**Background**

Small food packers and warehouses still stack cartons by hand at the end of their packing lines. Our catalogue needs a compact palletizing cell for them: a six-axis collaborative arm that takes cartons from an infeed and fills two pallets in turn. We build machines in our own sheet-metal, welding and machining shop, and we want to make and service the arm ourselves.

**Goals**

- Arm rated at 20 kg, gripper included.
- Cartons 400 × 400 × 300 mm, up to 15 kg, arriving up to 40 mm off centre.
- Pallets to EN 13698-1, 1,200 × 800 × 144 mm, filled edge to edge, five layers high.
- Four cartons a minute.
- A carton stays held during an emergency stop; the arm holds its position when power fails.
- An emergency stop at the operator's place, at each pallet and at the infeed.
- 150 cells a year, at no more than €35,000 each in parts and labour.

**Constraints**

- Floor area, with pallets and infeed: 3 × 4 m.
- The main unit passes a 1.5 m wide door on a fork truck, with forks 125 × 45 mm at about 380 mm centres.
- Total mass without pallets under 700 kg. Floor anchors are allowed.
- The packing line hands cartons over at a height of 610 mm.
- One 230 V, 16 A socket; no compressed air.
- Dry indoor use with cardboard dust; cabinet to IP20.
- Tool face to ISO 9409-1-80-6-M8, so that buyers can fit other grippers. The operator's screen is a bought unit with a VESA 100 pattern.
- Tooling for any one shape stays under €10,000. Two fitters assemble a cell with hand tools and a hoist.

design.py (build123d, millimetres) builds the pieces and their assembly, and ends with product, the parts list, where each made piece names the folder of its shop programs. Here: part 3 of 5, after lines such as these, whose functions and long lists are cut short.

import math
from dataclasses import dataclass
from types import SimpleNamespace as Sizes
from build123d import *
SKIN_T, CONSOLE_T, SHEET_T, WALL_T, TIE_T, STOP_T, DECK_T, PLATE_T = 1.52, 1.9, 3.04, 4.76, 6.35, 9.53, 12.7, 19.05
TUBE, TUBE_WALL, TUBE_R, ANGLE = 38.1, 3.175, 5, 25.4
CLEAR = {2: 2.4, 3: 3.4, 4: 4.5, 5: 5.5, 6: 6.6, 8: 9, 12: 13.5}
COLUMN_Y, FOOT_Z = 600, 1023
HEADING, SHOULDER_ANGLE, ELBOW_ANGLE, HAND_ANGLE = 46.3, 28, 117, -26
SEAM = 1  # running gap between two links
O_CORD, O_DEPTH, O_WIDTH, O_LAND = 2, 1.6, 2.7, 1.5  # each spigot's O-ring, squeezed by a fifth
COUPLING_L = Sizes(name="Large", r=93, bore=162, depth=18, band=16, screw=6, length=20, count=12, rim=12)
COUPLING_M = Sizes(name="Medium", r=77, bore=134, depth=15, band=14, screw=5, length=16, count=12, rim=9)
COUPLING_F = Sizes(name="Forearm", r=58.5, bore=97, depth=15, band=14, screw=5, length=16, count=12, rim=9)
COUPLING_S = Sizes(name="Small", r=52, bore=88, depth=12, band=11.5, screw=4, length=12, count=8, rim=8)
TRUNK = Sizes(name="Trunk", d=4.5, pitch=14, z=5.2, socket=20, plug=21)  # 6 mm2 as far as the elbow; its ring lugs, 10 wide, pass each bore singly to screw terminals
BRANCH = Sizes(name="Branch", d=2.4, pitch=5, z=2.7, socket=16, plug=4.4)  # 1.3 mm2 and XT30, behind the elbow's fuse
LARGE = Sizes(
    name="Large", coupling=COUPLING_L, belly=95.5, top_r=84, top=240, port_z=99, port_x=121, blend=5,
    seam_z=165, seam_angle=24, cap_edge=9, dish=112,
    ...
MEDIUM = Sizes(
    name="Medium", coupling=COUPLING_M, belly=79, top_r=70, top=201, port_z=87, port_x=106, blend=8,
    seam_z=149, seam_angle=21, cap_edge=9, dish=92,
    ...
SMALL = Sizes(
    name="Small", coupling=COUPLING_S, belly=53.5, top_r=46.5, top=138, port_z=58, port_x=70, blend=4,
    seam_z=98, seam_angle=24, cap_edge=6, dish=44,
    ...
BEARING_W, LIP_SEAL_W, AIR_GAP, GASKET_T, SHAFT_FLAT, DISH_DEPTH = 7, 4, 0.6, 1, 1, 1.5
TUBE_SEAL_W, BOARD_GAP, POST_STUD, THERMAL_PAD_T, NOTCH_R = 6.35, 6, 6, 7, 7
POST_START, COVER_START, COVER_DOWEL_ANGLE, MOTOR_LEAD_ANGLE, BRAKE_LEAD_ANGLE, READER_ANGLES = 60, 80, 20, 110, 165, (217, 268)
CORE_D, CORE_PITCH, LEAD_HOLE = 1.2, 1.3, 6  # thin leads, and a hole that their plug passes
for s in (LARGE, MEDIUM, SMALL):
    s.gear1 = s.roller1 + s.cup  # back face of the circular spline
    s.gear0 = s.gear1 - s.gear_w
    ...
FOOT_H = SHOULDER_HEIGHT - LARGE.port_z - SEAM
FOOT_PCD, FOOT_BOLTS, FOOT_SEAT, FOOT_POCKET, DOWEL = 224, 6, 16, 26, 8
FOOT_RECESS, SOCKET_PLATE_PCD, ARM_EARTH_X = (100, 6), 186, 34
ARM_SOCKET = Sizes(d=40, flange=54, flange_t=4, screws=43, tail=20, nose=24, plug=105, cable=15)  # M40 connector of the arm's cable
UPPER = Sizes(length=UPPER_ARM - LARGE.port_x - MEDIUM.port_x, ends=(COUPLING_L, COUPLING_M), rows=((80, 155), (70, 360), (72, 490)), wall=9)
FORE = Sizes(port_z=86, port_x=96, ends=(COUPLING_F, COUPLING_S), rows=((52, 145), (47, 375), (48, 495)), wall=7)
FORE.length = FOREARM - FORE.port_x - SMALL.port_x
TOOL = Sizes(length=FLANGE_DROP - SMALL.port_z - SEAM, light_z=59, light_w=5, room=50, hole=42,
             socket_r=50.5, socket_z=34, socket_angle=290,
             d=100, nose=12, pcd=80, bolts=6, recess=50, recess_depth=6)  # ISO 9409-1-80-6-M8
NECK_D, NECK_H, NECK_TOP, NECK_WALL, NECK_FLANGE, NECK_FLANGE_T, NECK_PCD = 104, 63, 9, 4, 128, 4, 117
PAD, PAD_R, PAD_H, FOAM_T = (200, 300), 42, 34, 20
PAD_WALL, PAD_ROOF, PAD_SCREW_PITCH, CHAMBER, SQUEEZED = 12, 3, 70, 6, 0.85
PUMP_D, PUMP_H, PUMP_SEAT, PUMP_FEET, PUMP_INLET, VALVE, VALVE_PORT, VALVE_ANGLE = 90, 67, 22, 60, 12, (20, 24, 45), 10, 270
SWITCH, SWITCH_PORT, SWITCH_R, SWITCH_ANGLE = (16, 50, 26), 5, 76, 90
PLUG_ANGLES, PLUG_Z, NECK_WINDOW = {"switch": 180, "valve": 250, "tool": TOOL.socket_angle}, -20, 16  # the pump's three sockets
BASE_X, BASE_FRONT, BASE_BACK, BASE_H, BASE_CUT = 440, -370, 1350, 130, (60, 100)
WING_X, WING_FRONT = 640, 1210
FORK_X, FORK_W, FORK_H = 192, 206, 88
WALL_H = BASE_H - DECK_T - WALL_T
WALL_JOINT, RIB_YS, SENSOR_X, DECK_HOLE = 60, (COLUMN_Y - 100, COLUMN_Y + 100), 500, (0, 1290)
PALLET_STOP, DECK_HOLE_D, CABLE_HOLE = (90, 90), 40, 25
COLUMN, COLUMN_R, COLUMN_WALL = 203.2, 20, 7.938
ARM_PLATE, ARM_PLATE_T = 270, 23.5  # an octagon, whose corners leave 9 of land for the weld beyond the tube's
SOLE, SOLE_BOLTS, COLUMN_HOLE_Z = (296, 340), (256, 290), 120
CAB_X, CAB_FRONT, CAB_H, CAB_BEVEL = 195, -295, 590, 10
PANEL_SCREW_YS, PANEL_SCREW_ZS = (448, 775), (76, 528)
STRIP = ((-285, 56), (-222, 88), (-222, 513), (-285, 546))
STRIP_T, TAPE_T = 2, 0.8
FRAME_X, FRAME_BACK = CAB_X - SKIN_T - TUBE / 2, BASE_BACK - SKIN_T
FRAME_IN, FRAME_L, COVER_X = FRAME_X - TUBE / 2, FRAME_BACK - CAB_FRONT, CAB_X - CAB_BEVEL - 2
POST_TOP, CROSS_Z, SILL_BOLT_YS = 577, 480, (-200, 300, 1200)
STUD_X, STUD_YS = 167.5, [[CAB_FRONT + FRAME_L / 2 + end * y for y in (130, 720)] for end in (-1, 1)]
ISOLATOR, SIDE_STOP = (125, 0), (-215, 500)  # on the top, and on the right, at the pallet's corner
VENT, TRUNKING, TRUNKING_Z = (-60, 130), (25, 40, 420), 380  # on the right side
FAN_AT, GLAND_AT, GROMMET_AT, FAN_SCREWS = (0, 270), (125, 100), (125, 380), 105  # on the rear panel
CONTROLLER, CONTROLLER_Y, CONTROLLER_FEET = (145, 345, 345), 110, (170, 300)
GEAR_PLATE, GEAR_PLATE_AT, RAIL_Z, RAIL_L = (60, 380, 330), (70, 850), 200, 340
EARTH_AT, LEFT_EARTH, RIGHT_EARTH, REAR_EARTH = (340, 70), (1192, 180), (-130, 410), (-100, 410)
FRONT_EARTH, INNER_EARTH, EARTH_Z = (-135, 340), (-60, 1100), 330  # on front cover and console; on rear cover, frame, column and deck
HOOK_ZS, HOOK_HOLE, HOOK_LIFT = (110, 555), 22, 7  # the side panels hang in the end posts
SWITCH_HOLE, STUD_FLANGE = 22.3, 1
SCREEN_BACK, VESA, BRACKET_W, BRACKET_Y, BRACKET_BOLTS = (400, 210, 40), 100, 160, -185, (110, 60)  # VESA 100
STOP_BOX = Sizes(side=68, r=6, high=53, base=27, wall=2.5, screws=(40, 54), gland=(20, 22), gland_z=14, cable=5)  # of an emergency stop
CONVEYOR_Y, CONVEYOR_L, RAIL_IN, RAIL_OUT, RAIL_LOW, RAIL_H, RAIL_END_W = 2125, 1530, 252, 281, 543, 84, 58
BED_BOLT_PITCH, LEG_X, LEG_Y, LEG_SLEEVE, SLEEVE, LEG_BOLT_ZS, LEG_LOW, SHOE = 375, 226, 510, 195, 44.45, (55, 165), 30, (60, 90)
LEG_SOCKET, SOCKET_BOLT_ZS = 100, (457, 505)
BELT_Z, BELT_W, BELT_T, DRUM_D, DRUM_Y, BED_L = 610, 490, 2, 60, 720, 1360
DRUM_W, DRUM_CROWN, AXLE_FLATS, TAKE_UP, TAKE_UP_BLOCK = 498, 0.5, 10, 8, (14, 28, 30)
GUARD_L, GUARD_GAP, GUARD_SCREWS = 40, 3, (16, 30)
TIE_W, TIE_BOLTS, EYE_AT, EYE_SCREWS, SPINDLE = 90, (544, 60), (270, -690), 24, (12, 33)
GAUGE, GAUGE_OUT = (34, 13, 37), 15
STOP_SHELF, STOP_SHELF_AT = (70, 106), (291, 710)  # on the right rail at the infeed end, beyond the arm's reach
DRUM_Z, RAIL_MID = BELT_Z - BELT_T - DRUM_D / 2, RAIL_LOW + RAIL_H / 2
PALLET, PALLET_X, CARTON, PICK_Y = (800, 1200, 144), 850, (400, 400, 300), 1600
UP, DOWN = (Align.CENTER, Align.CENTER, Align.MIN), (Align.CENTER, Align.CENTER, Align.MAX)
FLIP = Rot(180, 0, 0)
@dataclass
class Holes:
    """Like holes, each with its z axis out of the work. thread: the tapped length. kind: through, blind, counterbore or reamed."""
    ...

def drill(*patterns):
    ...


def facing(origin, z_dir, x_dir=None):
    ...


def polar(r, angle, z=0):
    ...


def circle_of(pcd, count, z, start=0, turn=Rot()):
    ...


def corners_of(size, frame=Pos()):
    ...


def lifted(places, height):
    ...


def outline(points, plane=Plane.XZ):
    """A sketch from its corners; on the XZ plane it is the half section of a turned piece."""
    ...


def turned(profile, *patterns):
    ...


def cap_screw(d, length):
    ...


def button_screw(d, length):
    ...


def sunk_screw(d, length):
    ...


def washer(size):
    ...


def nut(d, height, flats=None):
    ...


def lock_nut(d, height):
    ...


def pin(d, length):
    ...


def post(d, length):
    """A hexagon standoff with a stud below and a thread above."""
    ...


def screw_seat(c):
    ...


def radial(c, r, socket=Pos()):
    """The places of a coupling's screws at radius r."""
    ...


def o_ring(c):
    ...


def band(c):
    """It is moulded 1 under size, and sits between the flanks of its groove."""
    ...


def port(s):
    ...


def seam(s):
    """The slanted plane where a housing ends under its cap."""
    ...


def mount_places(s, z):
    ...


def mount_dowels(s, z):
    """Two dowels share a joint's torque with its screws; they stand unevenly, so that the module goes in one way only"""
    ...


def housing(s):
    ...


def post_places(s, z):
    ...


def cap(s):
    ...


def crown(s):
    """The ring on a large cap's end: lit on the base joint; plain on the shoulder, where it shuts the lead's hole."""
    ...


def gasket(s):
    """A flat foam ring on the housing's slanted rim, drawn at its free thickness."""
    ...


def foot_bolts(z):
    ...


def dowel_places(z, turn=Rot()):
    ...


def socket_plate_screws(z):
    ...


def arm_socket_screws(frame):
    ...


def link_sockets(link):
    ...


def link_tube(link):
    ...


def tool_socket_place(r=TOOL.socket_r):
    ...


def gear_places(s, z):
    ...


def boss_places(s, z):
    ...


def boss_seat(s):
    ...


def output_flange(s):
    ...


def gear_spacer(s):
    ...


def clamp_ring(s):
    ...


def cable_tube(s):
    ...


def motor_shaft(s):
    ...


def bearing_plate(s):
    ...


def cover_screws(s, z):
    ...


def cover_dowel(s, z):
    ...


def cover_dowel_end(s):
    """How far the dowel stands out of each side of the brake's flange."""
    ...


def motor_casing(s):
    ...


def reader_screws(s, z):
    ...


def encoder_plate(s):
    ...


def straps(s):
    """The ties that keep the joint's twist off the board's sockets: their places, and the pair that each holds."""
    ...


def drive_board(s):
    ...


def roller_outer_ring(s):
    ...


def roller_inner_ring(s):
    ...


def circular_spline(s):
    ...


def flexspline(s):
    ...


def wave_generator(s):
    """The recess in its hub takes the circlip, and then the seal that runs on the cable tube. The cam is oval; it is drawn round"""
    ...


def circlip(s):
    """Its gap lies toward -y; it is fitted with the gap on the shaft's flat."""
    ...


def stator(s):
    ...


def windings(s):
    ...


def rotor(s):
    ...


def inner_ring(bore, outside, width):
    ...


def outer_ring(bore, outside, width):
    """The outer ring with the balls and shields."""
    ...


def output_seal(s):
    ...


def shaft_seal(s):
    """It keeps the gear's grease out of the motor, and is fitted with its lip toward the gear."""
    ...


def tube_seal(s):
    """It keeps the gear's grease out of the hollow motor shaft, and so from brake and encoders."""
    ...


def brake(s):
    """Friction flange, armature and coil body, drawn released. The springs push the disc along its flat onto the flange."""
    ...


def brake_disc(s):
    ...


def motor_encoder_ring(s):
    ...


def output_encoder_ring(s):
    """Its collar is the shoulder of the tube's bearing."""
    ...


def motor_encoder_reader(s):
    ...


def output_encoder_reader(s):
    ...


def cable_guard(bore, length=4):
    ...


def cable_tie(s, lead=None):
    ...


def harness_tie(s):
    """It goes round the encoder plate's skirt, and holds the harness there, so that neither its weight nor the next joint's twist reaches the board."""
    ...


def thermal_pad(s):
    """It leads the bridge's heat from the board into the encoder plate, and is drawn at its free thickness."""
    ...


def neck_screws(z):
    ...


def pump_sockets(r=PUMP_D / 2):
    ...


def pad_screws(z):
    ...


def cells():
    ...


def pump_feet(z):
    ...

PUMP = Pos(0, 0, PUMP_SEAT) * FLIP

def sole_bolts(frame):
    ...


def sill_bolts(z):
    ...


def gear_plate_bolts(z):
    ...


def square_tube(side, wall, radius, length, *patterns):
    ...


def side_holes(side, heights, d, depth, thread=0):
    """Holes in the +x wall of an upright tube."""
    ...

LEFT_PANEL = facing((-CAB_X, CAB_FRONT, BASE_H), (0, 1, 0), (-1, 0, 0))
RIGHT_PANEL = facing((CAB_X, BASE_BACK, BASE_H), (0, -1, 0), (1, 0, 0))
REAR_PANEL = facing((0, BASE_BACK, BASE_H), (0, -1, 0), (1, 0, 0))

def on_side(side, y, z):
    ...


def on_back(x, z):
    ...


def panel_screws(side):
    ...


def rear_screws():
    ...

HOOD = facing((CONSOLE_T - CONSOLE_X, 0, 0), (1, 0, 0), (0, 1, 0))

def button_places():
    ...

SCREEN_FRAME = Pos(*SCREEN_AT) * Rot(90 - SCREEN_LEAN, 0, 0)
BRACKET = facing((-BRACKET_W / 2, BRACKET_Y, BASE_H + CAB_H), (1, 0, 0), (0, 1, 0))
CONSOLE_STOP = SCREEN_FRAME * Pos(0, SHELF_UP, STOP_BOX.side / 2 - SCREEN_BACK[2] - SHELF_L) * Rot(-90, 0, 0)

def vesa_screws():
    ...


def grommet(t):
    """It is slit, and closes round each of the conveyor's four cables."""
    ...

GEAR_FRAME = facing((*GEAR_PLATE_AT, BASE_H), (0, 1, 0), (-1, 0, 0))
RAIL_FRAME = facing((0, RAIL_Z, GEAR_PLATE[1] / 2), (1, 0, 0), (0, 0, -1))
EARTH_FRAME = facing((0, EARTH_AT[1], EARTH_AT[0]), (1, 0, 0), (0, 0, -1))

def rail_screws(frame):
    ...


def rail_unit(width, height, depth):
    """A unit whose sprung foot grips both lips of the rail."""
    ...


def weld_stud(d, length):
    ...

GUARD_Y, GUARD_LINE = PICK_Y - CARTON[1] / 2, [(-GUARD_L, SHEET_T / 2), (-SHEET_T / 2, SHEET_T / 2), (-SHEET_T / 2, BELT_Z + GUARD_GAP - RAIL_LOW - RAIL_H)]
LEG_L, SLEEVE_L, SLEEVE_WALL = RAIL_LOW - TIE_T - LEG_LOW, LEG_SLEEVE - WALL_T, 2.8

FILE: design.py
LEG_HOLES = side_holes(TUBE, [z - LEG_LOW for z in LEG_BOLT_ZS + SOCKET_BOLT_ZS], CLEAR[8], TUBE)
SOCKET_LOW = RAIL_LOW - TIE_T - LEG_SOCKET
LEG_SOCKET_HOLES = side_holes(SLEEVE, [z - SOCKET_LOW for z in SOCKET_BOLT_ZS], CLEAR[8], SLEEVE)
SLEEVE_HOLES = side_holes(SLEEVE, [z - WALL_T for z in LEG_BOLT_ZS], CLEAR[8], SLEEVE)


def make_conveyor_leg():
    return square_tube(TUBE, TUBE_WALL, TUBE_R, LEG_L, LEG_HOLES)


def make_leg_sleeve():
    return square_tube(SLEEVE, SLEEVE_WALL, TUBE_R, SLEEVE_L, SLEEVE_HOLES)


def make_leg_socket():
    return square_tube(SLEEVE, SLEEVE_WALL, TUBE_R, LEG_SOCKET, LEG_SOCKET_HOLES)


def make_leg_shoe():
    with BuildPart() as piece:
        with BuildSketch():
            RectangleRounded(*SHOE, 5)
            with GridLocations(0, SHOE[1] - 22, 1, 2):  # for the floor anchors that keep the pick point
                Circle(CLEAR[8] / 2, mode=Mode.SUBTRACT)
        extrude(amount=WALL_T)
    return piece.part


def drum_shell():
    """A crowned drum, which keeps the belt on track."""
    half, r = DRUM_W / 2, DRUM_D / 2
    end = [(r, half / 2), (r - DRUM_CROWN, half), (8.55, half), (8.55, half - 24), (r - 2, half - 24)]
    return turned(end + [(radius, -z) for radius, z in end[::-1]])


def drum_axle(core):
    """The standing part of a drum; core is the radius of what it carries inside the shell. Two flats on each end take the motor's reaction."""
    half, r, tip = DRUM_W / 2 - 24.2, SPINDLE[0] / 2, RAIL_IN + SPINDLE[1]
    end = [(core, half), (8.5, half), (8.5, RAIL_IN), (r, RAIL_IN), (r, tip, 0.8), (0, tip)]
    with BuildPart() as piece:
        revolve(outline([(radius, -z, *edge) for radius, z, *edge in end[::-1]] + end), Axis.Z)
        with Locations(*[way * Pos(0, side * (AXLE_FLATS / 2 + 1), RAIL_IN) for way in (Pos(), FLIP) for side in (-1, 1)]):
            Box(SPINDLE[0], 2, SPINDLE[1], align=UP, mode=Mode.SUBTRACT)
    return piece.part


def make_belt():
    with BuildPart() as piece:
        with BuildSketch(Plane.YZ):
            SlotCenterToCenter(2 * DRUM_Y, DRUM_D + 2 * BELT_T)
            SlotCenterToCenter(2 * DRUM_Y, DRUM_D, mode=Mode.SUBTRACT)
        extrude(amount=BELT_W / 2, both=True)
    return piece.part


def eye_screws(frame=Pos()):
    return [frame * Pos(0, j * EYE_SCREWS / 2, 8) for j in (-1, 1)]


def make_carton_sensor():
    with BuildPart() as piece:
        Box(18, 32, 8, align=UP)
        Box(18, 14, 22, align=UP)
        drill(Holes(eye_screws(), CLEAR[3], 8))
    return piece.part


def make_carton_gauge():
    """It measures where across the belt the carton stands, once the lip has squared it, and the arm shifts its pick by as much"""
    with BuildPart() as piece:
        Box(18, 32, 8, align=UP)
        with Locations((GAUGE_OUT, 0)):
            Box(*GAUGE, align=UP)
        drill(Holes(eye_screws(), CLEAR[3], 8))
    return piece.part


INFEED_STOP = Pos(0, (STOP_SHELF[0] - STOP_SHELF[1]) / 2, TIE_T) * Rot(0, 0, 180)


def shelf_screws():
    return [Pos(EYE_AT[0] - STOP_SHELF_AT[0], CONVEYOR_Y - GUARD_Y + back - STOP_SHELF_AT[1], TIE_T) for back in GUARD_SCREWS]


def shelf_threads():
    return Holes(corners_of(STOP_BOX.screws, INFEED_STOP), 4, TIE_T, TIE_T)


def make_stop_shelf():
    with BuildPart() as piece:
        with BuildSketch():
            RectangleRounded(*STOP_SHELF, STOP_BOX.r)
        extrude(amount=TIE_T)
        drill(Holes(shelf_screws(), CLEAR[5] + 0.5, TIE_T), shelf_threads())
    return piece.part


def make_pallet():
    wide, long, high = PALLET
    board, broad, narrow = 22, 145, 100  # EN 13698-1
    runners = [((narrow - wide) / 2, narrow), (0, broad), ((wide - narrow) / 2, narrow)]
    with BuildPart() as piece:
        for x, w in runners:
            with Locations((x, 0)):
                Box(w, long, board, align=UP)
                with GridLocations(0, (long - broad) / 2, 1, 3):
                    Box(w, broad, high - 2 * board, align=UP)
        with Locations((0, 0, high - 2 * board)):
            with GridLocations(0, (long - broad) / 2, 1, 3):
                Box(wide, broad, board, align=UP)
        for i in range(-2, 3):
            with Locations((i * (wide - broad) / 4, 0, high - board)):
                Box(narrow if i % 2 else broad, long, board, align=UP)
    return piece.part


def make_carton():
    with BuildPart() as piece:
        Box(CARTON[0] - 2, CARTON[1] - 2, CARTON[2], align=UP)
        chamfer(piece.edges(), 2)
    return piece.part


# ================================================================ The pieces of each size, and the standard parts
def make_large_housing():
    return housing(LARGE)


def make_large_cap():
    return cap(LARGE)


def make_large_cap_gasket():
    return gasket(LARGE)


def make_large_output_flange():
    return output_flange(LARGE)


def make_large_gear_spacer():
    return gear_spacer(LARGE)


def make_large_clamp_ring():
    return clamp_ring(LARGE)


def make_large_cable_tube():
    return cable_tube(LARGE)


def make_large_motor_shaft():
    return motor_shaft(LARGE)


def make_large_bearing_plate():
    return bearing_plate(LARGE)


def make_large_motor_casing():
    return motor_casing(LARGE)


def make_large_encoder_plate():
    return encoder_plate(LARGE)


def make_large_drive_board():
    return drive_board(LARGE)


def make_large_output_bearing_outer_ring():
    return roller_outer_ring(LARGE)


def make_large_output_bearing_inner_ring():
    return roller_inner_ring(LARGE)


def make_large_circular_spline():
    return circular_spline(LARGE)


def make_large_flexspline():
    return flexspline(LARGE)


def make_large_wave_generator():
    return wave_generator(LARGE)


def make_large_stator():
    return stator(LARGE)


def make_large_windings():
    return windings(LARGE)


def make_large_rotor():
    return rotor(LARGE)


def make_large_output_seal():
    return output_seal(LARGE)


def make_large_shaft_seal():
    return shaft_seal(LARGE)


def make_large_thermal_pad():
    return thermal_pad(LARGE)


def make_large_harness_tie():
    return harness_tie(LARGE)


def make_large_circlip():
    return circlip(LARGE)


def make_large_tube_seal():
    return tube_seal(LARGE)


def make_large_brake():
    return brake(LARGE)


def make_large_brake_disc():
    return brake_disc(LARGE)


def make_large_motor_encoder_ring():
    return motor_encoder_ring(LARGE)


def make_large_output_encoder_ring():
    return output_encoder_ring(LARGE)


def make_large_motor_encoder_reader():
    return motor_encoder_reader(LARGE)


def make_large_output_encoder_reader():
    return output_encoder_reader(LARGE)


def make_large_cable_guard():
    return cable_guard(LARGE.tube_bore)


def make_large_motor_bearing_outer_ring():
    return outer_ring(LARGE.journal, LARGE.bearing_d, BEARING_W)


def make_large_tube_bearing_outer_ring():
    return outer_ring(*LARGE.tail)


def make_large_motor_bearing_inner_ring():
    return inner_ring(LARGE.journal, LARGE.bearing_d, BEARING_W)


def make_large_tube_bearing_inner_ring():
    return inner_ring(*LARGE.tail)


def make_medium_housing():
    return housing(MEDIUM)


def make_medium_cap():
    return cap(MEDIUM)


def make_medium_cap_gasket():
    return gasket(MEDIUM)


def make_medium_output_flange():
    return output_flange(MEDIUM)


def make_medium_gear_spacer():
    return gear_spacer(MEDIUM)


def make_medium_clamp_ring():
    return clamp_ring(MEDIUM)


def make_medium_cable_tube():
    return cable_tube(MEDIUM)


def make_medium_motor_shaft():
    return motor_shaft(MEDIUM)


def make_medium_bearing_plate():
    return bearing_plate(MEDIUM)


def make_medium_motor_casing():
    return motor_casing(MEDIUM)


def make_medium_encoder_plate():
    return encoder_plate(MEDIUM)


def make_medium_drive_board():
    return drive_board(MEDIUM)


def make_medium_output_bearing_outer_ring():
    return roller_outer_ring(MEDIUM)


def make_medium_output_bearing_inner_ring():
    return roller_inner_ring(MEDIUM)


def make_medium_circular_spline():
    return circular_spline(MEDIUM)


def make_medium_flexspline():
    return flexspline(MEDIUM)


def make_medium_wave_generator():
    return wave_generator(MEDIUM)


def make_medium_stator():
    return stator(MEDIUM)


def make_medium_windings():
    return windings(MEDIUM)


def make_medium_rotor():
    return rotor(MEDIUM)


def make_medium_output_seal():
    return output_seal(MEDIUM)


def make_medium_shaft_seal():
    return shaft_seal(MEDIUM)


def make_medium_thermal_pad():
    return thermal_pad(MEDIUM)


def make_medium_harness_tie():
    return harness_tie(MEDIUM)


def make_medium_circlip():
    return circlip(MEDIUM)


def make_medium_tube_seal():
    return tube_seal(MEDIUM)


def make_medium_brake():
    return brake(MEDIUM)


def make_medium_brake_disc():
    return brake_disc(MEDIUM)


def make_medium_motor_encoder_ring():
    return motor_encoder_ring(MEDIUM)


def make_medium_output_encoder_ring():
    return output_encoder_ring(MEDIUM)


def make_medium_motor_encoder_reader():
    return motor_encoder_reader(MEDIUM)


def make_medium_output_encoder_reader():
    return output_encoder_reader(MEDIUM)


def make_medium_cable_guard():
    return cable_guard(MEDIUM.tube_bore)


def make_medium_motor_bearing_outer_ring():
    return outer_ring(MEDIUM.journal, MEDIUM.bearing_d, BEARING_W)


def make_medium_tube_bearing_outer_ring():
    return outer_ring(*MEDIUM.tail)


def make_medium_motor_bearing_inner_ring():
    return inner_ring(MEDIUM.journal, MEDIUM.bearing_d, BEARING_W)


def make_medium_tube_bearing_inner_ring():
    return inner_ring(*MEDIUM.tail)


def make_small_housing():
    return housing(SMALL)


def make_small_cap():
    return cap(SMALL)


def make_small_cap_gasket():
    return gasket(SMALL)


def make_small_output_flange():
    return output_flange(SMALL)


def make_small_gear_spacer():
    return gear_spacer(SMALL)


def make_small_clamp_ring():
    return clamp_ring(SMALL)


def make_small_cable_tube():
    return cable_tube(SMALL)


def make_small_motor_shaft():
    return motor_shaft(SMALL)


def make_small_bearing_plate():
    return bearing_plate(SMALL)


def make_small_motor_casing():
    return motor_casing(SMALL)


def make_small_encoder_plate():
    return encoder_plate(SMALL)


def make_small_drive_board():
    return drive_board(SMALL)


def make_small_output_bearing_outer_ring():
    return roller_outer_ring(SMALL)


def make_small_output_bearing_inner_ring():
    return roller_inner_ring(SMALL)


def make_small_circular_spline():
    return circular_spline(SMALL)


def make_small_flexspline():
    return flexspline(SMALL)


def make_small_wave_generator():
    return wave_generator(SMALL)


def make_small_stator():
    return stator(SMALL)


def make_small_windings():
    return windings(SMALL)


def make_small_rotor():
    return rotor(SMALL)


def make_small_output_seal():
    return output_seal(SMALL)


def make_small_shaft_seal():
    return shaft_seal(SMALL)


def make_small_thermal_pad():
    return thermal_pad(SMALL)


def make_small_harness_tie():
    return harness_tie(SMALL)


def make_small_circlip():
    return circlip(SMALL)


def make_small_tube_seal():
    return tube_seal(SMALL)


def make_small_brake():
    return brake(SMALL)


def make_small_brake_disc():
    return brake_disc(SMALL)


def make_small_motor_encoder_ring():
    return motor_encoder_ring(SMALL)


def make_small_output_encoder_ring():
    return output_encoder_ring(SMALL)


def make_small_motor_encoder_reader():
    return motor_encoder_reader(SMALL)


def make_small_output_encoder_reader():
    return output_encoder_reader(SMALL)


def make_small_cable_guard():
    return cable_guard(SMALL.tube_bore)


def make_small_motor_bearing_outer_ring():
    return outer_ring(SMALL.journal, SMALL.bearing_d, BEARING_W)


def make_small_tube_bearing_outer_ring():
    return outer_ring(*SMALL.tail)


def make_small_motor_bearing_inner_ring():
    return inner_ring(SMALL.journal, SMALL.bearing_d, BEARING_W)


def make_small_tube_bearing_inner_ring():
    return inner_ring(*SMALL.tail)


def make_large_band():
    return band(COUPLING_L)


def make_medium_band():
    return band(COUPLING_M)


def make_forearm_band():
    return band(COUPLING_F)


def make_small_band():
    return band(COUPLING_S)


def make_upper_arm():
    return link_tube(UPPER)


def make_forearm():
    return link_tube(FORE)


def make_base_light_ring():
    return crown(LARGE)


def make_cap_ring():
    return crown(LARGE)


def make_cover_stud():
    return weld_stud(5, 12)


def make_earth_stud():
    return weld_stud(4, 10)


def make_dowel_8x16():
    return pin(8, 16)


def make_dowel_3x10():
    return pin(3, 10)

def make_dowel_5x14():
    return pin(5, 14)


def make_dowel_6x16():
    return pin(6, 16)


def make_dowel_4x16():
    return pin(4, 16)


def make_nut_m4():
    return nut(4, 3.2)


def make_lock_nut_m8():
    return lock_nut(8, 6.8)


def make_lock_nut_m12():
    return lock_nut(12, 10.8)


def make_stop_nut():
    return nut(22, 6, 27)


def make_isolator_nut():
    return nut(22, 6, 27)


def make_grommet():
    return grommet(SKIN_T)


def make_mains_plug():
    return turned([(0, 0), (16, 0, 4), (16, 25), (28, 40), (28, 90, 2), (22, 90), (22, 125), (0, 125)])


def make_drum_motor():
    return drum_axle(25)


def make_idler_axle():
    return drum_axle(12)


def make_drive_drum():
    return drum_shell()


def make_idler_drum():
    return drum_shell()


def make_cable_bush():
    return cable_guard(CABLE_HOLE, 11)


def make_screen_cable_bush():
    """It is slit, and closes round the cables of the screen and of the emergency stop over it."""
    r = CABLE_HOLE / 2
    return turned([(0, -11), (r, -11), (r, 0), (r + 1.5, 0), (r + 1.5, 1), (0, 1)], Holes([Pos(0, 0, 1)], 6, 12), Holes([Pos(8, 0, 1)], 5, 12))


def make_deck_cable_bush():
    return cable_guard(DECK_HOLE_D, 13)


def make_large_o_ring():
    return o_ring(COUPLING_L)


def make_medium_o_ring():
    return o_ring(COUPLING_M)


def make_forearm_o_ring():
    return o_ring(COUPLING_F)


def make_small_o_ring():
    return o_ring(COUPLING_S)


def make_lead_grommet():
    return cable_guard(LEAD_HOLE)


def make_branch_cable_tie():
    return cable_tie(SMALL, BRANCH)


def make_bus_cable_tie():
    return cable_tie(SMALL)


def make_large_bus_cable_tie():
    return cable_tie(LARGE)


def make_trunk_cable_tie():
    return cable_tie(LARGE, TRUNK)


def make_circuit_breaker():
    return rail_unit(*RAIL_UNITS["Circuit breaker"][1:])


def make_power_supply():
    return rail_unit(*RAIL_UNITS["Power supply"][1:])


def make_safety_relay():
    return rail_unit(*RAIL_UNITS["Safety relay"][1:])


def make_network_switch():
    return rail_unit(*RAIL_UNITS["Network switch"][1:])


def make_roller_drive():
    return rail_unit(*RAIL_UNITS["Roller drive"][1:])


def make_terminal_block():
    return rail_unit(*RAIL_UNITS["Terminal block"][1:])


def make_mains_terminals():
    return rail_unit(*RAIL_UNITS["Mains terminals"][1:])


def make_cap_screw_m8x75_nylon_patch():
    return cap_screw(8, 75)


def make_cap_screw_m2x8_nylon_patch():
    return cap_screw(2, 8)


def make_cap_screw_m6x20_thread_lock():
    return cap_screw(6, 20)


def make_large_washer():
    return washer(LARGE.washer)


def make_cap_screw_m12x65_thread_lock():
    return cap_screw(12, 65)


def make_button_screw_m4x8():
    return button_screw(4, 8)


def make_cap_screw_m5x55_nylon_patch():
    return cap_screw(5, 55)


def make_post_m4x20():
    return post(4, 20)


def make_cap_screw_m5x16_thread_lock():
    return cap_screw(5, 16)


def make_medium_washer():
    return washer(MEDIUM.washer)


def make_cap_screw_m8x50_thread_lock():
    return cap_screw(8, 50)


def make_cap_screw_m4x45_nylon_patch():
    return cap_screw(4, 45)


def make_cap_screw_m2x6_nylon_patch():
    return cap_screw(2, 6)


def make_post_m3x6():
    return post(3, 6)


def make_post_m3x8():
    return post(3, 8)


def make_post_m4x6():
    return post(4, 6)


def make_cap_screw_m3x12_thread_lock():
    return cap_screw(3, 12)


def make_cap_screw_m6x30_thread_lock():
    return cap_screw(6, 30)


def make_button_screw_m3x6():
    return button_screw(3, 6)


def make_cap_screw_m12x35_thread_lock():
    return cap_screw(12, 35)


def make_cap_screw_m8x16_thread_lock():
    return cap_screw(8, 16)


def make_cap_screw_m6x16():
    return cap_screw(6, 16)


def make_cap_screw_m12x30_thread_lock():
    return cap_screw(12, 30)


def make_sunk_screw_m6x20_thread_lock():
    return sunk_screw(6, 20)


def make_sunk_screw_m5x16_thread_lock():
    return sunk_screw(5, 16)


def make_sunk_screw_m4x12_thread_lock():
    return sunk_screw(4, 12)


def make_cap_screw_m8x20_thread_lock():
    return cap_screw(8, 20)


def make_button_screw_m4x10_thread_lock():
    return button_screw(4, 10)


def make_button_screw_m6x20():
    return button_screw(6, 20)


def make_cap_screw_m4x12():
    return cap_screw(4, 12)


def make_cap_screw_m6x12():
    return cap_screw(6, 12)


def make_cap_screw_m4x30_thread_lock():
    return cap_screw(4, 30)


def make_button_screw_m8x55():
    return button_screw(8, 55)


def make_button_screw_m6x12():
    return button_screw(6, 12)


def make_cap_screw_m3x12():
    return cap_screw(3, 12)


def make_cap_screw_m3x30_nylon_patch():
    return cap_screw(3, 30)


def make_button_screw_m4x8_nylon_patch():
    return button_screw(4, 8)


def make_button_screw_m4x12_thread_lock():
    return button_screw(4, 12)


def make_button_screw_m6x30():
    return button_screw(6, 30)


def make_button_screw_m5x10_thread_lock():
    return button_screw(5, 10)


# ================================================================ Where each copy stands, what it moves with, and how it goes in
PLACES, BODIES, JOINS, SCREWS, DOWELS = {}, {"station": []}, [], {}, {}
X, Y, Z = Vector(1, 0, 0), Vector(0, 1, 0), Vector(0, 0, 1)


def numbers(vector):
    return [round(v, 6) for v in vector]


def axis_of(frame):
    return frame.z_axis.direction


def put(piece, places, body="station"):
    """Sets copies of a piece, and gives their names."""
    names = []
    for place in places if isinstance(places, list) else [places]:
        PLACES.setdefault(piece, []).append(place)
        names.append(f"{piece}-{len(PLACES[piece])}")
    BODIES.setdefault(body, []).extend(names)
    return names


def step(names, way, travel):
    return {"put": names, "from": numbers(way), "travel": travel}


def group(name, steps, way, travel):
    return [{"group": name, "steps": steps}, step([f"@{name}"], way, travel)]


def join(these, those, kind):
    JOINS.extend([a, b, kind] for a in these for b in those)


def screws(kind, size, places, body="station", singly=False, way_in=15, locked=False, patched=False):
    """Sets screws, and gives the steps that drive them: one for each direction, or for each screw.
    Those under a joint's cap or in a stop's box are patched: they come with a nylon patch to DIN 267-28, and go in dry."""
    name = f"{kind} screw M{size[0]}x{size[1]}" + ", thread lock" * locked + ", nylon patch" * patched
    SCREWS[name] = (kind, *size)
    ways = {}
    for copy, place in zip(put(name, places, body), places):
        ways.setdefault(tuple(numbers(axis_of(place))), []).append(copy)
    return [step(some, way, size[1] + way_in) for way, copies in ways.items() for some in ([[copy] for copy in copies] if singly else [copies])]


def couple(c, socket, body):
    """The screws and the band that close a coupling."""
    strap = put(f"{c.name} band", socket, body)
    return [*screws("Sunk", (c.screw, c.length), radial(c, screw_seat(c), socket), body, locked=True), {"put": strap, "in_place": "opened"}]


def seal_spigot(c, socket, body):
    return step(put(f"{c.name} O-ring", socket * Pos(0, 0, -O_LAND - O_WIDTH / 2), body), -axis_of(socket), c.depth + 5)


def rivet_nuts(places, holders):
    """Sets a blind rivet nut in each holder, after coating."""
    nuts = put("Rivet nut", places)
    JOINS.extend([copy, holder, "crimp"] for copy, holder in zip(nuts, holders))
    return [step([copy], axis_of(place), 25) for copy, place in zip(nuts, places)]


def bush(piece, place, holder):
    copy = put(piece, place)
    join(copy, holder, "press")
    return step(copy, axis_of(place), 25)


def dowels(size, places, holder, body):
    """Presses dowels into a piece."""
    name = f"Dowel {size[0]}x{size[1]}"
    DOWELS[name] = size
    pins = put(name, places, body)
    join(pins, holder, "press")
    return pins


def drive_unit(name, s, frame, socket, case, output, trim=None):
    """One joint: its housing stands at frame and moves with case; its output flange lies in socket and moves with output. trim is a ring on its cap."""
    rotor_body, out, back = f"{name} rotor", socket * Pos(0, 0, SEAM), axis_of(frame)
    fixed = lambda piece, at=Pos(): put(f"{s.name} {piece}", frame * at, case)
    spun = lambda piece, at=Pos(): put(f"{s.name} {piece}", frame * at, rotor_body)
    driven = lambda piece, at=Pos(): put(f"{s.name} {piece}", out * at, output)
    posts = lambda length, z: put(f"Post M{s.post}x{length}", [frame * p for p in post_places(s, z)], case)
    j = Sizes(name=name, s=s, frame=frame, out=out, case=case, output=output, rotor_body=rotor_body)
    j.flexspline, j.cam, j.stator, j.rotor = driven("flexspline"), spun("wave generator"), fixed("stator"), spun("rotor")
    clamp, tube, shaft, plate, casing, encoders = driven("clamp ring"), driven("cable tube"), spun("motor shaft"), fixed("bearing plate"), fixed("motor casing"), fixed("encoder plate")
    front, rear = [fixed("motor bearing outer ring", Pos(0, 0, z)) + spun("motor bearing inner ring", Pos(0, 0, z)) for z in (s.bearing0, s.back0)]
    tail = fixed("tube bearing outer ring", Pos(0, 0, s.plate0)) + driven("tube bearing inner ring", Pos(0, 0, s.plate0))
    grease_seal, inner_seal, dust_seal = fixed("shaft seal", Pos(0, 0, s.nose0 + 0.3 + LIP_SEAL_W) * FLIP), spun("tube seal", Pos(0, 0, s.shaft0) * FLIP), fixed("output seal")
    fast_ring, slow_ring = spun("motor encoder ring"), driven("output encoder ring")
    heads = [fixed(f"{kind} encoder reader", polar(s.reader_r, angle, s.plate0))[0] for kind, angle in zip(("motor", "output"), READER_ANGLES)]
    shell, flange, foam, j.cap = fixed("housing"), driven("output flange"), fixed("cap gasket", Location(seam(s))), fixed("cap")
    guard, mouth, deck = driven("cable guard", Pos(0, 0, s.tube1)), driven("cable guard", Pos(0, 0, -s.web) * FLIP), s.plate0 + s.plate_t
    clip, anchor = spun("circlip", Pos(0, 0, s.groove1 - s.clip.t) * Rot(0, 0, 90)), fixed("harness tie", Pos(0, 0, s.tie_z))
    eye, pad = put("Lead grommet", frame * polar(s.reader_r, BRAKE_LEAD_ANGLE, deck), case), fixed("thermal pad", Pos(0, 0, deck))
    board = fixed("drive board", Pos(0, 0, s.board0))
    bus = "Large bus" if s is LARGE else "Bus"
    ties = [put(f"{lead.name if lead else bus} cable tie", frame * Pos(0, 0, s.board0) * place, case)[0] for place, lead in straps(s)]
    for a, b in ((tube, clamp), (j.rotor, shaft), (j.stator, casing), (front[:1], plate), (rear[:1], casing), (foam, shell), (pad, encoders)):
        join(a, b, "glue")
    for a, b in ((front[1:] + rear[1:] + j.cam + fast_ring, shaft), (slow_ring + tail[1:] + guard, tube), (eye, encoders),
                 (grease_seal, plate), (inner_seal, j.cam), (dust_seal, shell), (mouth, flange)):
        join(a, b, "press")
    join(ties, board, "tie")
    join(anchor, encoders, "tie")
    join(clip, shaft, "snap")
    far = s.top + 30
    # Each ball bearing is pressed on by its inner ring before its seat slips over it. The wave generator's flat is sealed with compound
    module = [
        {"put": fixed("output bearing outer ring") + driven("output bearing inner ring")}, step(j.flexspline, back, far),
        *group(f"{name} tube", [{"put": clamp}, step(tube, back, 40)], back, far),
        step(fixed("gear spacer"), back, far), step(fixed("circular spline"), back, far),
        *group(f"{name} shaft", [{"put": shaft}, step(j.rotor, -back, far), step(rear, back, far), step(front, -back, far),
                                 *group(f"{name} bearing plate", [{"put": plate}, step(grease_seal, -back, 30)], -back, far),
                                 step(j.cam, -back, far), step(clip, -back, 20), step(inner_seal, -back, 20)], back, far),
        *group(f"{name} stator", [{"put": casing}, step(j.stator + fixed("windings"), -back, far),
                                  step(dowels(s.cover_dowel, frame * cover_dowel(s, s.back1 - cover_dowel_end(s)), casing, case), back, 20)], back, far),
        *screws("Cap", s.gear_screw, [frame * p for p in gear_places(s, s.casing0 + s.flange_t)], case, patched=True),
        step(fixed("brake") + spun("brake disc"), back, far), step(fast_ring, back, 60), step(slow_ring, back, 60), step(tail, back, 30),
        *group(f"{name} encoder plate", [{"put": encoders}, step(heads, -back, 60), step(eye, back, 20),
                                         *screws("Cap", (2, s.plate_t + 3 + (s.plate_t > 3)), [frame * p for p in reader_screws(s, deck)], case, patched=True)], back, 60),
        *screws("Cap", s.cover_screw, [frame * p for p in cover_screws(s, deck)], case, patched=True),
        step(posts(BOARD_GAP, deck), back, 30), step(pad, back, 20), step(board, back, 30), step(posts(s.top_post, s.board0 + s.board_t), back, 30)]
    pins = dowels(s.mount_dowel, [frame * p for p in mount_dowels(s, s.seat + s.mount_dowel[1] / 2)], shell, case)
    seats, washers = [out * p for p in boss_places(s, boss_seat(s))], []
    if s.washer:
        washers = [step(put(f"{s.name} washer", seats, output), -back, 20)]
        seats = [seat * Pos(0, 0, s.washer.t) for seat in seats]
    # The harness is drawn through the bare tube; the slit bushes are then laid round it and pushed home, and it is tied
    j.steps = [{"put": shell}, step(pins, -back, s.seat + 20), *group(f"{name} module", module, -back, far),
               *screws("Cap", s.mount_screw, [frame * p for p in mount_places(s, s.seat - s.roller_flange)], case, locked=True),
               step(dust_seal, -back, 30), step(flange, -back, 40), *washers, *screws("Cap", s.boss_screw, seats, output, locked=True),
               step(mouth, -back, 30), step(guard, back, 40), {"put": ties + anchor, "in_place": "tied"}, seal_spigot(s.coupling, socket, output)]
    lid = [step(j.cap, back, s.top / 2)]
    if trim:  # glued to the loose cap; the light's lead goes through the cap and is plugged in before this is lowered
        crest = put(trim, frame, case)
        join(crest, j.cap, "glue")
        lid = group(f"{name} cap", [{"put": j.cap}, step(crest, back, 20)], back, s.top / 2)
    j.closing = [step(foam, back, s.top / 2), *lid, *screws("Button", (s.post, 2 * s.post), [frame * p for p in post_places(s, s.cap0 + s.cap_wall)], case)]
    return j


# ---- The arm's frames, from the foot outward
FOOT = Pos(0, COLUMN_Y, FOOT_Z)
SOCKET_1 = FOOT * Pos(0, 0, FOOT_H)
AXIS_1 = SOCKET_1 * Pos(0, 0, SEAM) * Rot(0, 0, 180 - HEADING)
SOCKET_2 = AXIS_1 * port(LARGE)
AXIS_2 = SOCKET_2 * Pos(0, 0, SEAM) * Rot(0, 0, SHOULDER_ANGLE)
UPPER_ENDS = [AXIS_2 * port(LARGE) * end for end in link_sockets(UPPER)]
AXIS_3 = UPPER_ENDS[1] * port(MEDIUM).inverse()
SOCKET_3 = AXIS_3 * Pos(0, 0, -SEAM) * Rot(0, 0, ELBOW_ANGLE - 180)
FORE_ENDS = [SOCKET_3 * FLIP * port(FORE) * end for end in link_sockets(FORE)]
AXIS_4 = FORE_ENDS[1] * port(SMALL).inverse()
SOCKET_4 = AXIS_4 * Pos(0, 0, -SEAM) * Rot(0, 0, SHOULDER_ANGLE + ELBOW_ANGLE - 90)
AXIS_5 = SOCKET_4 * port(SMALL).inverse()
SOCKET_5 = AXIS_5 * Pos(0, 0, -SEAM) * Rot(0, 0, 90)
AXIS_6 = SOCKET_5 * port(SMALL).inverse()
SOCKET_6 = AXIS_6 * Pos(0, 0, -SEAM) * Rot(0, 0, 90 + HEADING + HAND_ANGLE)
NECK = SOCKET_6 * FLIP * Pos(0, 0, TOOL.length)
GRIPPER, TOOL_SOCKET = NECK * Pos(0, 0, NECK_H), SOCKET_6 * FLIP * tool_socket_place()
CONVEYOR, CONSOLE = Pos(0, CONVEYOR_Y), Pos(0, CAB_FRONT, BASE_H)
SHELF = CONVEYOR * Pos(*STOP_SHELF_AT, RAIL_LOW + RAIL_H)
DRUMS = [CONVEYOR * facing((0, y, DRUM_Z), X, Y) for y in (-DRUM_Y, DRUM_Y)]
MAINS_PLUG = facing((GLAND_AT[0], BASE_BACK + 330, 28), Y)
RAIL_UNITS = {"Circuit breaker": (125, 36, 85, 70), "Power supply": (70, 63, 125, 113), "Safety relay": (15, 22.5, 100, 112),
              "Network switch": (-22, 30, 115, 70), "Roller drive": (-65, 36, 90, 62), "Terminal block": (-115, 52, 60, 45),
              "Mains terminals": (-152, 18, 60, 45)}  # place on the rail and size
INSIDE, CEILING = Pos(0, 0, -SKIN_T) * FLIP, BASE_H + CAB_H - SKIN_T
EARTH_STUDS = {"left": on_side(-1, *LEFT_EARTH) * INSIDE, "right": on_side(1, *RIGHT_EARTH) * INSIDE, "rear": on_back(*REAR_EARTH) * INSIDE,
               "Front cover": facing((*FRONT_EARTH, CEILING), -Z, -X), "Rear cover": facing((*INNER_EARTH, CEILING), -Z, -X), "deck": Pos(*INNER_EARTH, BASE_H),
               "console": facing((FRONT_EARTH[0], CAB_FRONT, BASE_H + EARTH_Z), Y, X), "column": facing((INNER_EARTH[0], COLUMN_Y + COLUMN / 2, BASE_H + EARTH_Z), Y, X),
               "frame": facing((INNER_EARTH[0], FRAME_BACK - TUBE, BASE_H + CROSS_Z), -Y, -X)}  # each lug points along its y axis

J1 = drive_unit("base", LARGE, AXIS_1, SOCKET_1, "turret", "station", "Base light ring")
J2 = drive_unit("shoulder", LARGE, AXIS_2, SOCKET_2, "upper arm", "turret", "Cap ring")
J3 = drive_unit("elbow", MEDIUM, AXIS_3, SOCKET_3, "upper arm", "forearm")
J4 = drive_unit("wrist 1", SMALL, AXIS_4, SOCKET_4, "forearm", "inner wrist")
J5 = drive_unit("wrist 2", SMALL, AXIS_5, SOCKET_5, "inner wrist", "outer wrist")
J6 = drive_unit("wrist 3", SMALL, AXIS_6, SOCKET_6, "outer wrist", "hand")
AXES = (J1, J2, J3, J4, J5, J6)


def earth_point(where, holder):
    """A stud welded on before coating and masked, with its lug and nut."""
    place = EARTH_STUDS[where]
    stud, way = put("Earth stud", place), axis_of(place)
    join(holder, stud, "weld")
    return [step(stud, way, 20), step(put("Earth lug", place * Pos(0, 0, STUD_FLANGE)), way, 20), step(put("Nut M4", place * Pos(0, 0, STUD_FLANGE + 1)), way, 20)]


def build_base():
    """Welded upside down on its deck, MIG; the floor plate closes it."""
    deck, floor, front = put("Deck", Pos(0, 0, BASE_H - DECK_T)), put("Floor plate", Pos()), put("Front wall", Pos(0, 0, WALL_T))
    wings = put("Wing wall", [Pos(0, 0, WALL_T), Pos(0, 0, WALL_T + WALL_H) * Rot(0, 180, 0)])
    rear = put("Rear wall", facing((0, BASE_BACK, WALL_T), -Y, X))
    ribs = put("Base rib", [facing((0, y + WALL_T / 2, WALL_T), -Y, X) for y in RIB_YS])
    channels = put("Fork channel", [facing((side * FORK_X, BASE_BACK - WALL_T, WALL_T), -Y, X) for side in (-1, 1)])
    join(ribs + front + wings + rear, deck, "weld")
    join(channels, ribs + front + rear, "weld")
    join(floor, front + wings + rear, "weld")
    on_wings = [facing((side * SENSOR_X, WING_FRONT, WALL_T + WALL_H / 2), -Y, X) for side in (1, -1)]
    sensors, stops = put("Pallet sensor", on_wings), put("Pallet stop", on_wings)
    for stop, wing in zip(stops, wings):
        join([stop], [wing], "weld")
    welding = [{"put": deck}, *[step(part, -Z, 150) for part in (ribs, channels, front, rear, wings, floor)], step(stops, -Y, 30), *earth_point("deck", deck)]
    return [{"group": "base frame", "steps": welding}, {"put": ["@base frame"]}, step(sensors, -Y, 60), bush("Deck cable bush", Pos(*DECK_HOLE, BASE_H), deck)]


def build_column():
    sole, tube = put("Column sole", Pos(0, COLUMN_Y, BASE_H)), put("Column", Pos(0, COLUMN_Y, BASE_H + PLATE_T) * Rot(0, 0, -90))
    plate = put("Arm plate", FOOT * Pos(0, 0, -ARM_PLATE_T))
    pins = dowels((DOWEL, 2 * DOWEL), [FOOT * p for p in dowel_places(-DOWEL)], plate, "station")
    join(tube, sole + plate, "weld")
    return [*group("column", [{"put": sole}, step(tube, Z, 50), step(plate, Z, 50), step(pins, Z, 30), *earth_point("column", tube)], Z, 100),
            *screws("Cap", (12, 35), sole_bolts(Pos(0, COLUMN_Y, BASE_H + PLATE_T)), singly=True, locked=True),
            bush("Cable bush", facing((0, COLUMN_Y - COLUMN / 2, BASE_H + PLATE_T + COLUMN_HOLE_Z), -Y), tube)]


def build_frame():
    foot, top, ends = BASE_H + TUBE, BASE_H + CAB_H - SKIN_T, (CAB_FRONT + TUBE / 2, FRAME_BACK - TUBE / 2)
    ties = put("Frame tie", [facing((-FRAME_IN, y, BASE_H + z), X, Y) for y, z in zip(ends, (CROSS_Z - 80, CROSS_Z))])
    bridge, sides, nuts = put("Screen bridge", Pos(0, BRACKET_Y, top - WALL_T)), [], []
    for side in (-1, 1):
        x = side * FRAME_X
        sill = put("Frame sill", facing((x, CAB_FRONT, BASE_H + TUBE / 2), Y, Z))
        first, last = put("Front post", facing((x, ends[0], foot), Z, Y)), put("Frame post", facing((x, ends[1], foot), Z, Y))
        posts = first + last + put("Frame post", [facing((x, y, foot), Z, X * side) for y in PANEL_SCREW_YS])
        angle = put("Top angle", facing((side * (FRAME_IN - TUBE_WALL), CAB_FRONT if side > 0 else FRAME_BACK, top), Y * side, X * side))
        join(posts, sill + angle, "weld")
        join(first, ties[:1], "weld")
        join(last, ties[1:], "weld")
        join(bridge, angle, "weld")
        sides.append([{"put": sill}, step(posts, Z, 50), step(angle, X * -side, 50)])
        places = [on_back(x, z) for z in PANEL_SCREW_ZS] + panel_screws(side)
        nuts += rivet_nuts(lifted(places, -SKIN_T), [post for post in posts[1:] for _ in PANEL_SCREW_ZS])
    welding = [*sides[0], step(ties + bridge, X, 50), *group("frame side", sides[1], X, 50), *earth_point("frame", ties[1:])]
    duct = put("Trunking", facing((FRAME_IN - TRUNKING[0] / 2, sum(PANEL_SCREW_YS) / 2, BASE_H + TRUNKING_Z), Y, X))
    join(duct, posts[2:], "glue")
    return [*group("cabinet frame", welding, Z, 950), *nuts, step(duct, Y, 300), *screws("Cap", (8, 16), sill_bolts(BASE_H + TUBE_WALL), way_in=TUBE + 5, locked=True)]


def panel_unit(frame, t, front, behind):
    """A button, switch or gland: it goes in from outside, and its nut and contacts follow from inside."""
    way = axis_of(frame)
    return [step([put(piece, frame)[0] for piece in front], way, 60), step(put(behind[0], frame * Pos(0, 0, -t) * FLIP), -way, 40),
            *[step(put(piece, frame), -way, 30) for piece in behind[1:]]]


def stop_button(frame, t=SKIN_T):
    return panel_unit(frame, t, ["Emergency stop"], ["Stop nut", "Stop contacts"])


def stop_station(name, frame):
    """An emergency stop in a box of its own."""
    b, way, top = STOP_BOX, axis_of(frame), frame * Pos(0, 0, STOP_BOX.high)
    return [step(put("Stop box", frame), way, 30), *screws("Button", (4, 8), corners_of(b.screws, frame * Pos(0, 0, b.wall)), way_in=b.base, patched=True),
            *group(name, [{"put": put("Stop lid", top * FLIP)}, *stop_button(top, b.wall)], way, 40)]


def build_electrics():
    rail_frame = GEAR_FRAME * RAIL_FRAME
    rail = put("DIN rail", rail_frame)
    units = [put(name, rail_frame * Pos(at, 0)) for name, (at, *_) in RAIL_UNITS.items()]
    join([unit[0] for unit in units], rail, "clamp")
    return [step(put("Controller", Pos(0, CONTROLLER_Y, BASE_H)), Z, 650), *screws("Cap", (6, 16), corners_of(CONTROLLER_FEET, Pos(0, CONTROLLER_Y, BASE_H + 3))),
            *group("wired panel", [{"put": put("Mounting plate", GEAR_FRAME)}, step(rail, -X, 30), *screws("Button", (4, 8), lifted(rail_screws(rail_frame), 1)),
                                   *[step(unit, Y, RAIL_L) for unit in units], step(put("Earth lug", GEAR_FRAME * EARTH_FRAME), -X, 20),
                                   *screws("Button", (4, 8), [GEAR_FRAME * EARTH_FRAME * Pos(0, 0, 1)])], Z, 650),
            *screws("Cap", (6, 16), gear_plate_bolts(BASE_H + SHEET_T))]


def build_covers():
    top, steps = BASE_H + CAB_H, []
    for name, ys, way in (("Front cover", STUD_YS[0], -Y), ("Rear cover", STUD_YS[1], Y)):
        places = [Pos(side * STUD_X, y, CEILING) * FLIP for side in (-1, 1) for y in ys]
        cover, studs = put(name, Pos(0, COLUMN_Y, top - SKIN_T)), put("Cover stud", places)
        join(cover, studs, "weld")
        steps += [{"group": name.lower(), "steps": [{"put": cover}, step(studs, -Z, 20), *earth_point(name, cover)]},
                  {"put": [f"@{name.lower()}"], "path": [numbers(Z * 30), numbers(way * 200)]},
                  *[step([copy], -Z, 30) for copy in put("Flange nut M5", lifted(places, TUBE_WALL))]]
    steps += panel_unit(Pos(*ISOLATOR, top), SKIN_T, ["Isolator knob"], ["Isolator nut", "Isolator contacts"])
    back, shell, hood = put("Console back", CONSOLE * facing((0, 0, 0), -Y, X)), put("Console shell", CONSOLE), put("Console top", CONSOLE * HOOD)
    join(shell + hood, back, "weld")
    join(hood, shell, "weld")
    under_bridge = Pos(0, BRACKET_Y, top - SKIN_T - WALL_T) * FLIP
    fixings = [facing((side * FRAME_X, CAB_FRONT, BASE_H + z), Y) for side in (-1, 1) for z in PANEL_SCREW_ZS]
    buttons = [s for place in button_places() for s in panel_unit(CONSOLE * place, CONSOLE_T, ["Lit button", "Button cap"], ["Button nut"])]
    steps += [*group("console", [{"put": back}, step(shell, -Y, 50), step(hood, Z, 100), *earth_point("console", back), *rivet_nuts(fixings, back * 4), *buttons], -Y, 100),
              *screws("Button", (6, 20), lifted(fixings, TUBE_WALL), way_in=TUBE + 5),
              *group("screen", [{"put": put("Touch screen", SCREEN_FRAME)}, step(put("Screen bracket", BRACKET), -axis_of(SCREEN_FRAME), 50),
                                *screws("Cap", (4, 12), vesa_screws()), *stop_station("console stop", CONSOLE_STOP)], Z, 100),
              *screws("Cap", (6, 12), corners_of(BRACKET_BOLTS, under_bridge), way_in=2 * TUBE), bush("Screen cable bush", under_bridge, ["Screen bridge-1"])]
    return steps


def hang_panel(name, side, panel, fittings):
    """A side panel drops into the end posts with the four hooks at its ends; four screws keep it down."""
    ends = (CAB_FRONT + TUBE / 2, FRAME_BACK - TUBE / 2)
    hooks = put("Panel hook", [facing((side * (CAB_X - SKIN_T), y - side * TIE_T / 2, BASE_H + z), Y * side, X * -side) for y in ends for z in HOOK_ZS])
    join(hooks, panel, "weld")
    return [{"group": name, "steps": [{"put": panel}, step(hooks, X * -side, 20), *earth_point("right" if side > 0 else "left", panel), *fittings]},
            {"put": [f"@{name}"], "path": [numbers(Z * HOOK_LIFT), numbers(X * side * 100)]}, *screws("Button", (6, 20), panel_screws(side))]


def build_panels():
    left, right, rear = put("Left panel", LEFT_PANEL), put("Right panel", RIGHT_PANEL), put("Rear panel", REAR_PANEL)
    strip = put("Name strip", facing((-CAB_X - TAPE_T - STRIP_T, CAB_FRONT, BASE_H), X, Y))
    tape = put("Mounting tape", on_side(-1, (STRIP[0][0] + STRIP[1][0]) / 2, (STRIP[1][1] + STRIP[2][1]) / 2))
    magnet, mat, eye = put("Filter magnet", on_side(1, *VENT)), put("Filter mat", on_side(1, *VENT)), put("Grommet", on_back(*GROMMET_AT))
    join(tape, strip + left, "glue")
    join(magnet, right, "magnet")
    fan_screws = corners_of((FAN_SCREWS, FAN_SCREWS), on_back(*FAN_AT))
    return [*group("rear panel", [{"put": rear}, *earth_point("rear", rear),
                                  step(put("Fan", on_back(*FAN_AT) * Pos(0, 0, -SKIN_T) * FLIP), -Y, 40), *screws("Cap", (4, 30), fan_screws, locked=True),
                                  step(put("Nut M4", [p * Pos(0, 0, -SKIN_T - 25) * FLIP for p in fan_screws]), -Y, 20),
                                  *panel_unit(on_back(*GLAND_AT), SKIN_T, ["Mains gland"], ["Gland nut"]), step(eye, Y, 20)], Y, 100),
            *screws("Button", (6, 20), rear_screws()), step(put("Mains plug", MAINS_PLUG), Z, 100),
            *hang_panel("left panel", -1, left, [step(tape, -X, 20), step(strip, -X, 20)]),
            *hang_panel("right panel", 1, right, stop_button(on_side(1, *SIDE_STOP))), step(magnet + mat, X, 20)]


def build_gripper():
    hand = "hand"
    body, seal = put("Gripper body", GRIPPER, hand), put("Gripper gasket", GRIPPER * Pos(0, 0, PAD_H), hand)
    face = PAD_H + SQUEEZED + SHEET_T
    plate, foam = put("Suction plate", GRIPPER * Pos(0, 0, face - SHEET_T), hand), put("Foam pad", GRIPPER * Pos(0, 0, face), hand)
    join(foam, plate, "glue")
    fittings = [put(piece, GRIPPER * polar(SWITCH_R, angle) * FLIP, hand)[0] for piece, angle in (("Release valve", VALVE_ANGLE), ("Vacuum switch", SWITCH_ANGLE))]
    pad = [{"put": body}, step(put("Vacuum pump", GRIPPER * PUMP, hand), Z, 50),
           *screws("Button", (4, 12), [GRIPPER * p for p in pump_feet(PAD_H - CHAMBER)], hand, locked=True),
           step(seal, -Z, 20), step(plate, -Z, 20), *screws("Sunk", (4, 12), [GRIPPER * p for p in pad_screws(face)], hand, locked=True),
           step(put("Flow valve", [GRIPPER * Pos(*cell, face) for cell in cells()], hand), -Z, 20), step(foam, -Z, 30), step(fittings, Z, 30)]
    plugs = [GRIPPER * place * Rot(0, 0, -90 * (lead == "switch")) for lead, place in zip(PLUG_ANGLES, pump_sockets())]
    return [step(put("Gripper neck", NECK, hand), -Z, 30),
            *screws("Cap", (8, 20), [NECK * p for p in circle_of(TOOL.pcd, TOOL.bolts, NECK_TOP, 30)], hand, way_in=NECK_H, locked=True),
            *group("gripper", pad, -Z, 70), *screws("Button", (4, 10), [NECK * p for p in neck_screws(NECK_H)], hand, singly=True, locked=True),
            *[step(put("Pump plug", place, hand), axis_of(place), 20) for place in plugs], step(put("Tool plug", TOOL_SOCKET, hand), axis_of(TOOL_SOCKET), 30)]


def build_foot():
    """The arm's cable is drawn up out of the column and plugged in before the foot is lowered."""
    top = FOOT * Pos(0, 0, FOOT_RECESS[1])
    under = top * Pos(0, 0, -SHEET_T)
    earth = top * Pos(ARM_EARTH_X, 0)
    plate = [{"put": put("Socket plate", under)}, step(put("Arm socket", under * FLIP), -Z, 40),
             *screws("Button", (4, 8), arm_socket_screws(under * FLIP * Pos(0, 0, ARM_SOCKET.flange_t)), patched=True),
             step(put("Earth lug", earth), Z, 30), *screws("Button", (4, 8), lifted([earth], 1), patched=True)]
    return group("foot", [{"put": put("Foot", FOOT)}, *group("socket plate", plate, -Z, 40),
                          *screws("Sunk", (4, 12), [under * p for p in socket_plate_screws(0)], locked=True), step(put("Arm plug", under * FLIP), -Z, 40)], Z, ARM_SOCKET.plug + 20)


def build_arm():
    fit = lambda j, way: group(f"{j.name} joint", j.steps, way, 40)
    flange, light = put("Tool flange", SOCKET_6 * FLIP, "hand"), put("Wrist light ring", SOCKET_6 * FLIP, "hand")
    dowel = dowels((DOWEL, 2 * DOWEL), NECK * polar(TOOL.pcd / 2, 0, -DOWEL), flange, "hand")
    join(light, flange, "glue")
    cover, socket = put("End cover", NECK * Pos(0, 0, -TOOL.recess_depth), "hand"), put("Tool socket", TOOL_SOCKET, "hand")
    join(cover, flange, "press")
    upper, fore = axis_of(UPPER_ENDS[0]), axis_of(FORE_ENDS[0])

    def fit_link(name, link, ends, body):
        return group(f"{name.lower()} link", [{"put": put(name, ends[0], body)}, *[seal_spigot(c, end, body) for c, end in zip(link.ends, ends)]], axis_of(ends[0]), 40)

    return [*build_foot(), *screws("Cap", (12, 30), [FOOT * p for p in foot_bolts(FOOT_SEAT)], locked=True),
            *fit(J1, Z), *couple(COUPLING_L, SOCKET_1, J1.output),
            *fit(J2, axis_of(AXIS_2)), *couple(COUPLING_L, SOCKET_2, J2.output),
            *fit_link("Upper arm", UPPER, UPPER_ENDS, J2.case), *couple(COUPLING_L, UPPER_ENDS[0], J2.case),
            *fit(J3, upper), *couple(COUPLING_M, UPPER_ENDS[1], J3.case),
            step(put("Elbow", SOCKET_3 * FLIP, J3.output), -axis_of(AXIS_3), 40), *couple(COUPLING_M, SOCKET_3, J3.output),
            *fit_link("Forearm", FORE, FORE_ENDS, J4.case), *couple(COUPLING_F, FORE_ENDS[0], J4.case),
            *fit(J4, fore), *couple(COUPLING_S, FORE_ENDS[1], J4.case),
            *fit(J5, -axis_of(AXIS_4)), *couple(COUPLING_S, SOCKET_4, J4.output),
            *fit(J6, -axis_of(AXIS_5)), *couple(COUPLING_S, SOCKET_5, J5.output),
            *group("tool flange", [{"put": flange}, step(dowel, -Z, 20), {"put": light, "in_place": "wound"}, step(socket, axis_of(TOOL_SOCKET), 30), step(cover, -Z, 30)], -Z, 40),
            *couple(COUPLING_S, SOCKET_6, J6.output),
            *[s for j in AXES for s in j.closing], *build_gripper()]
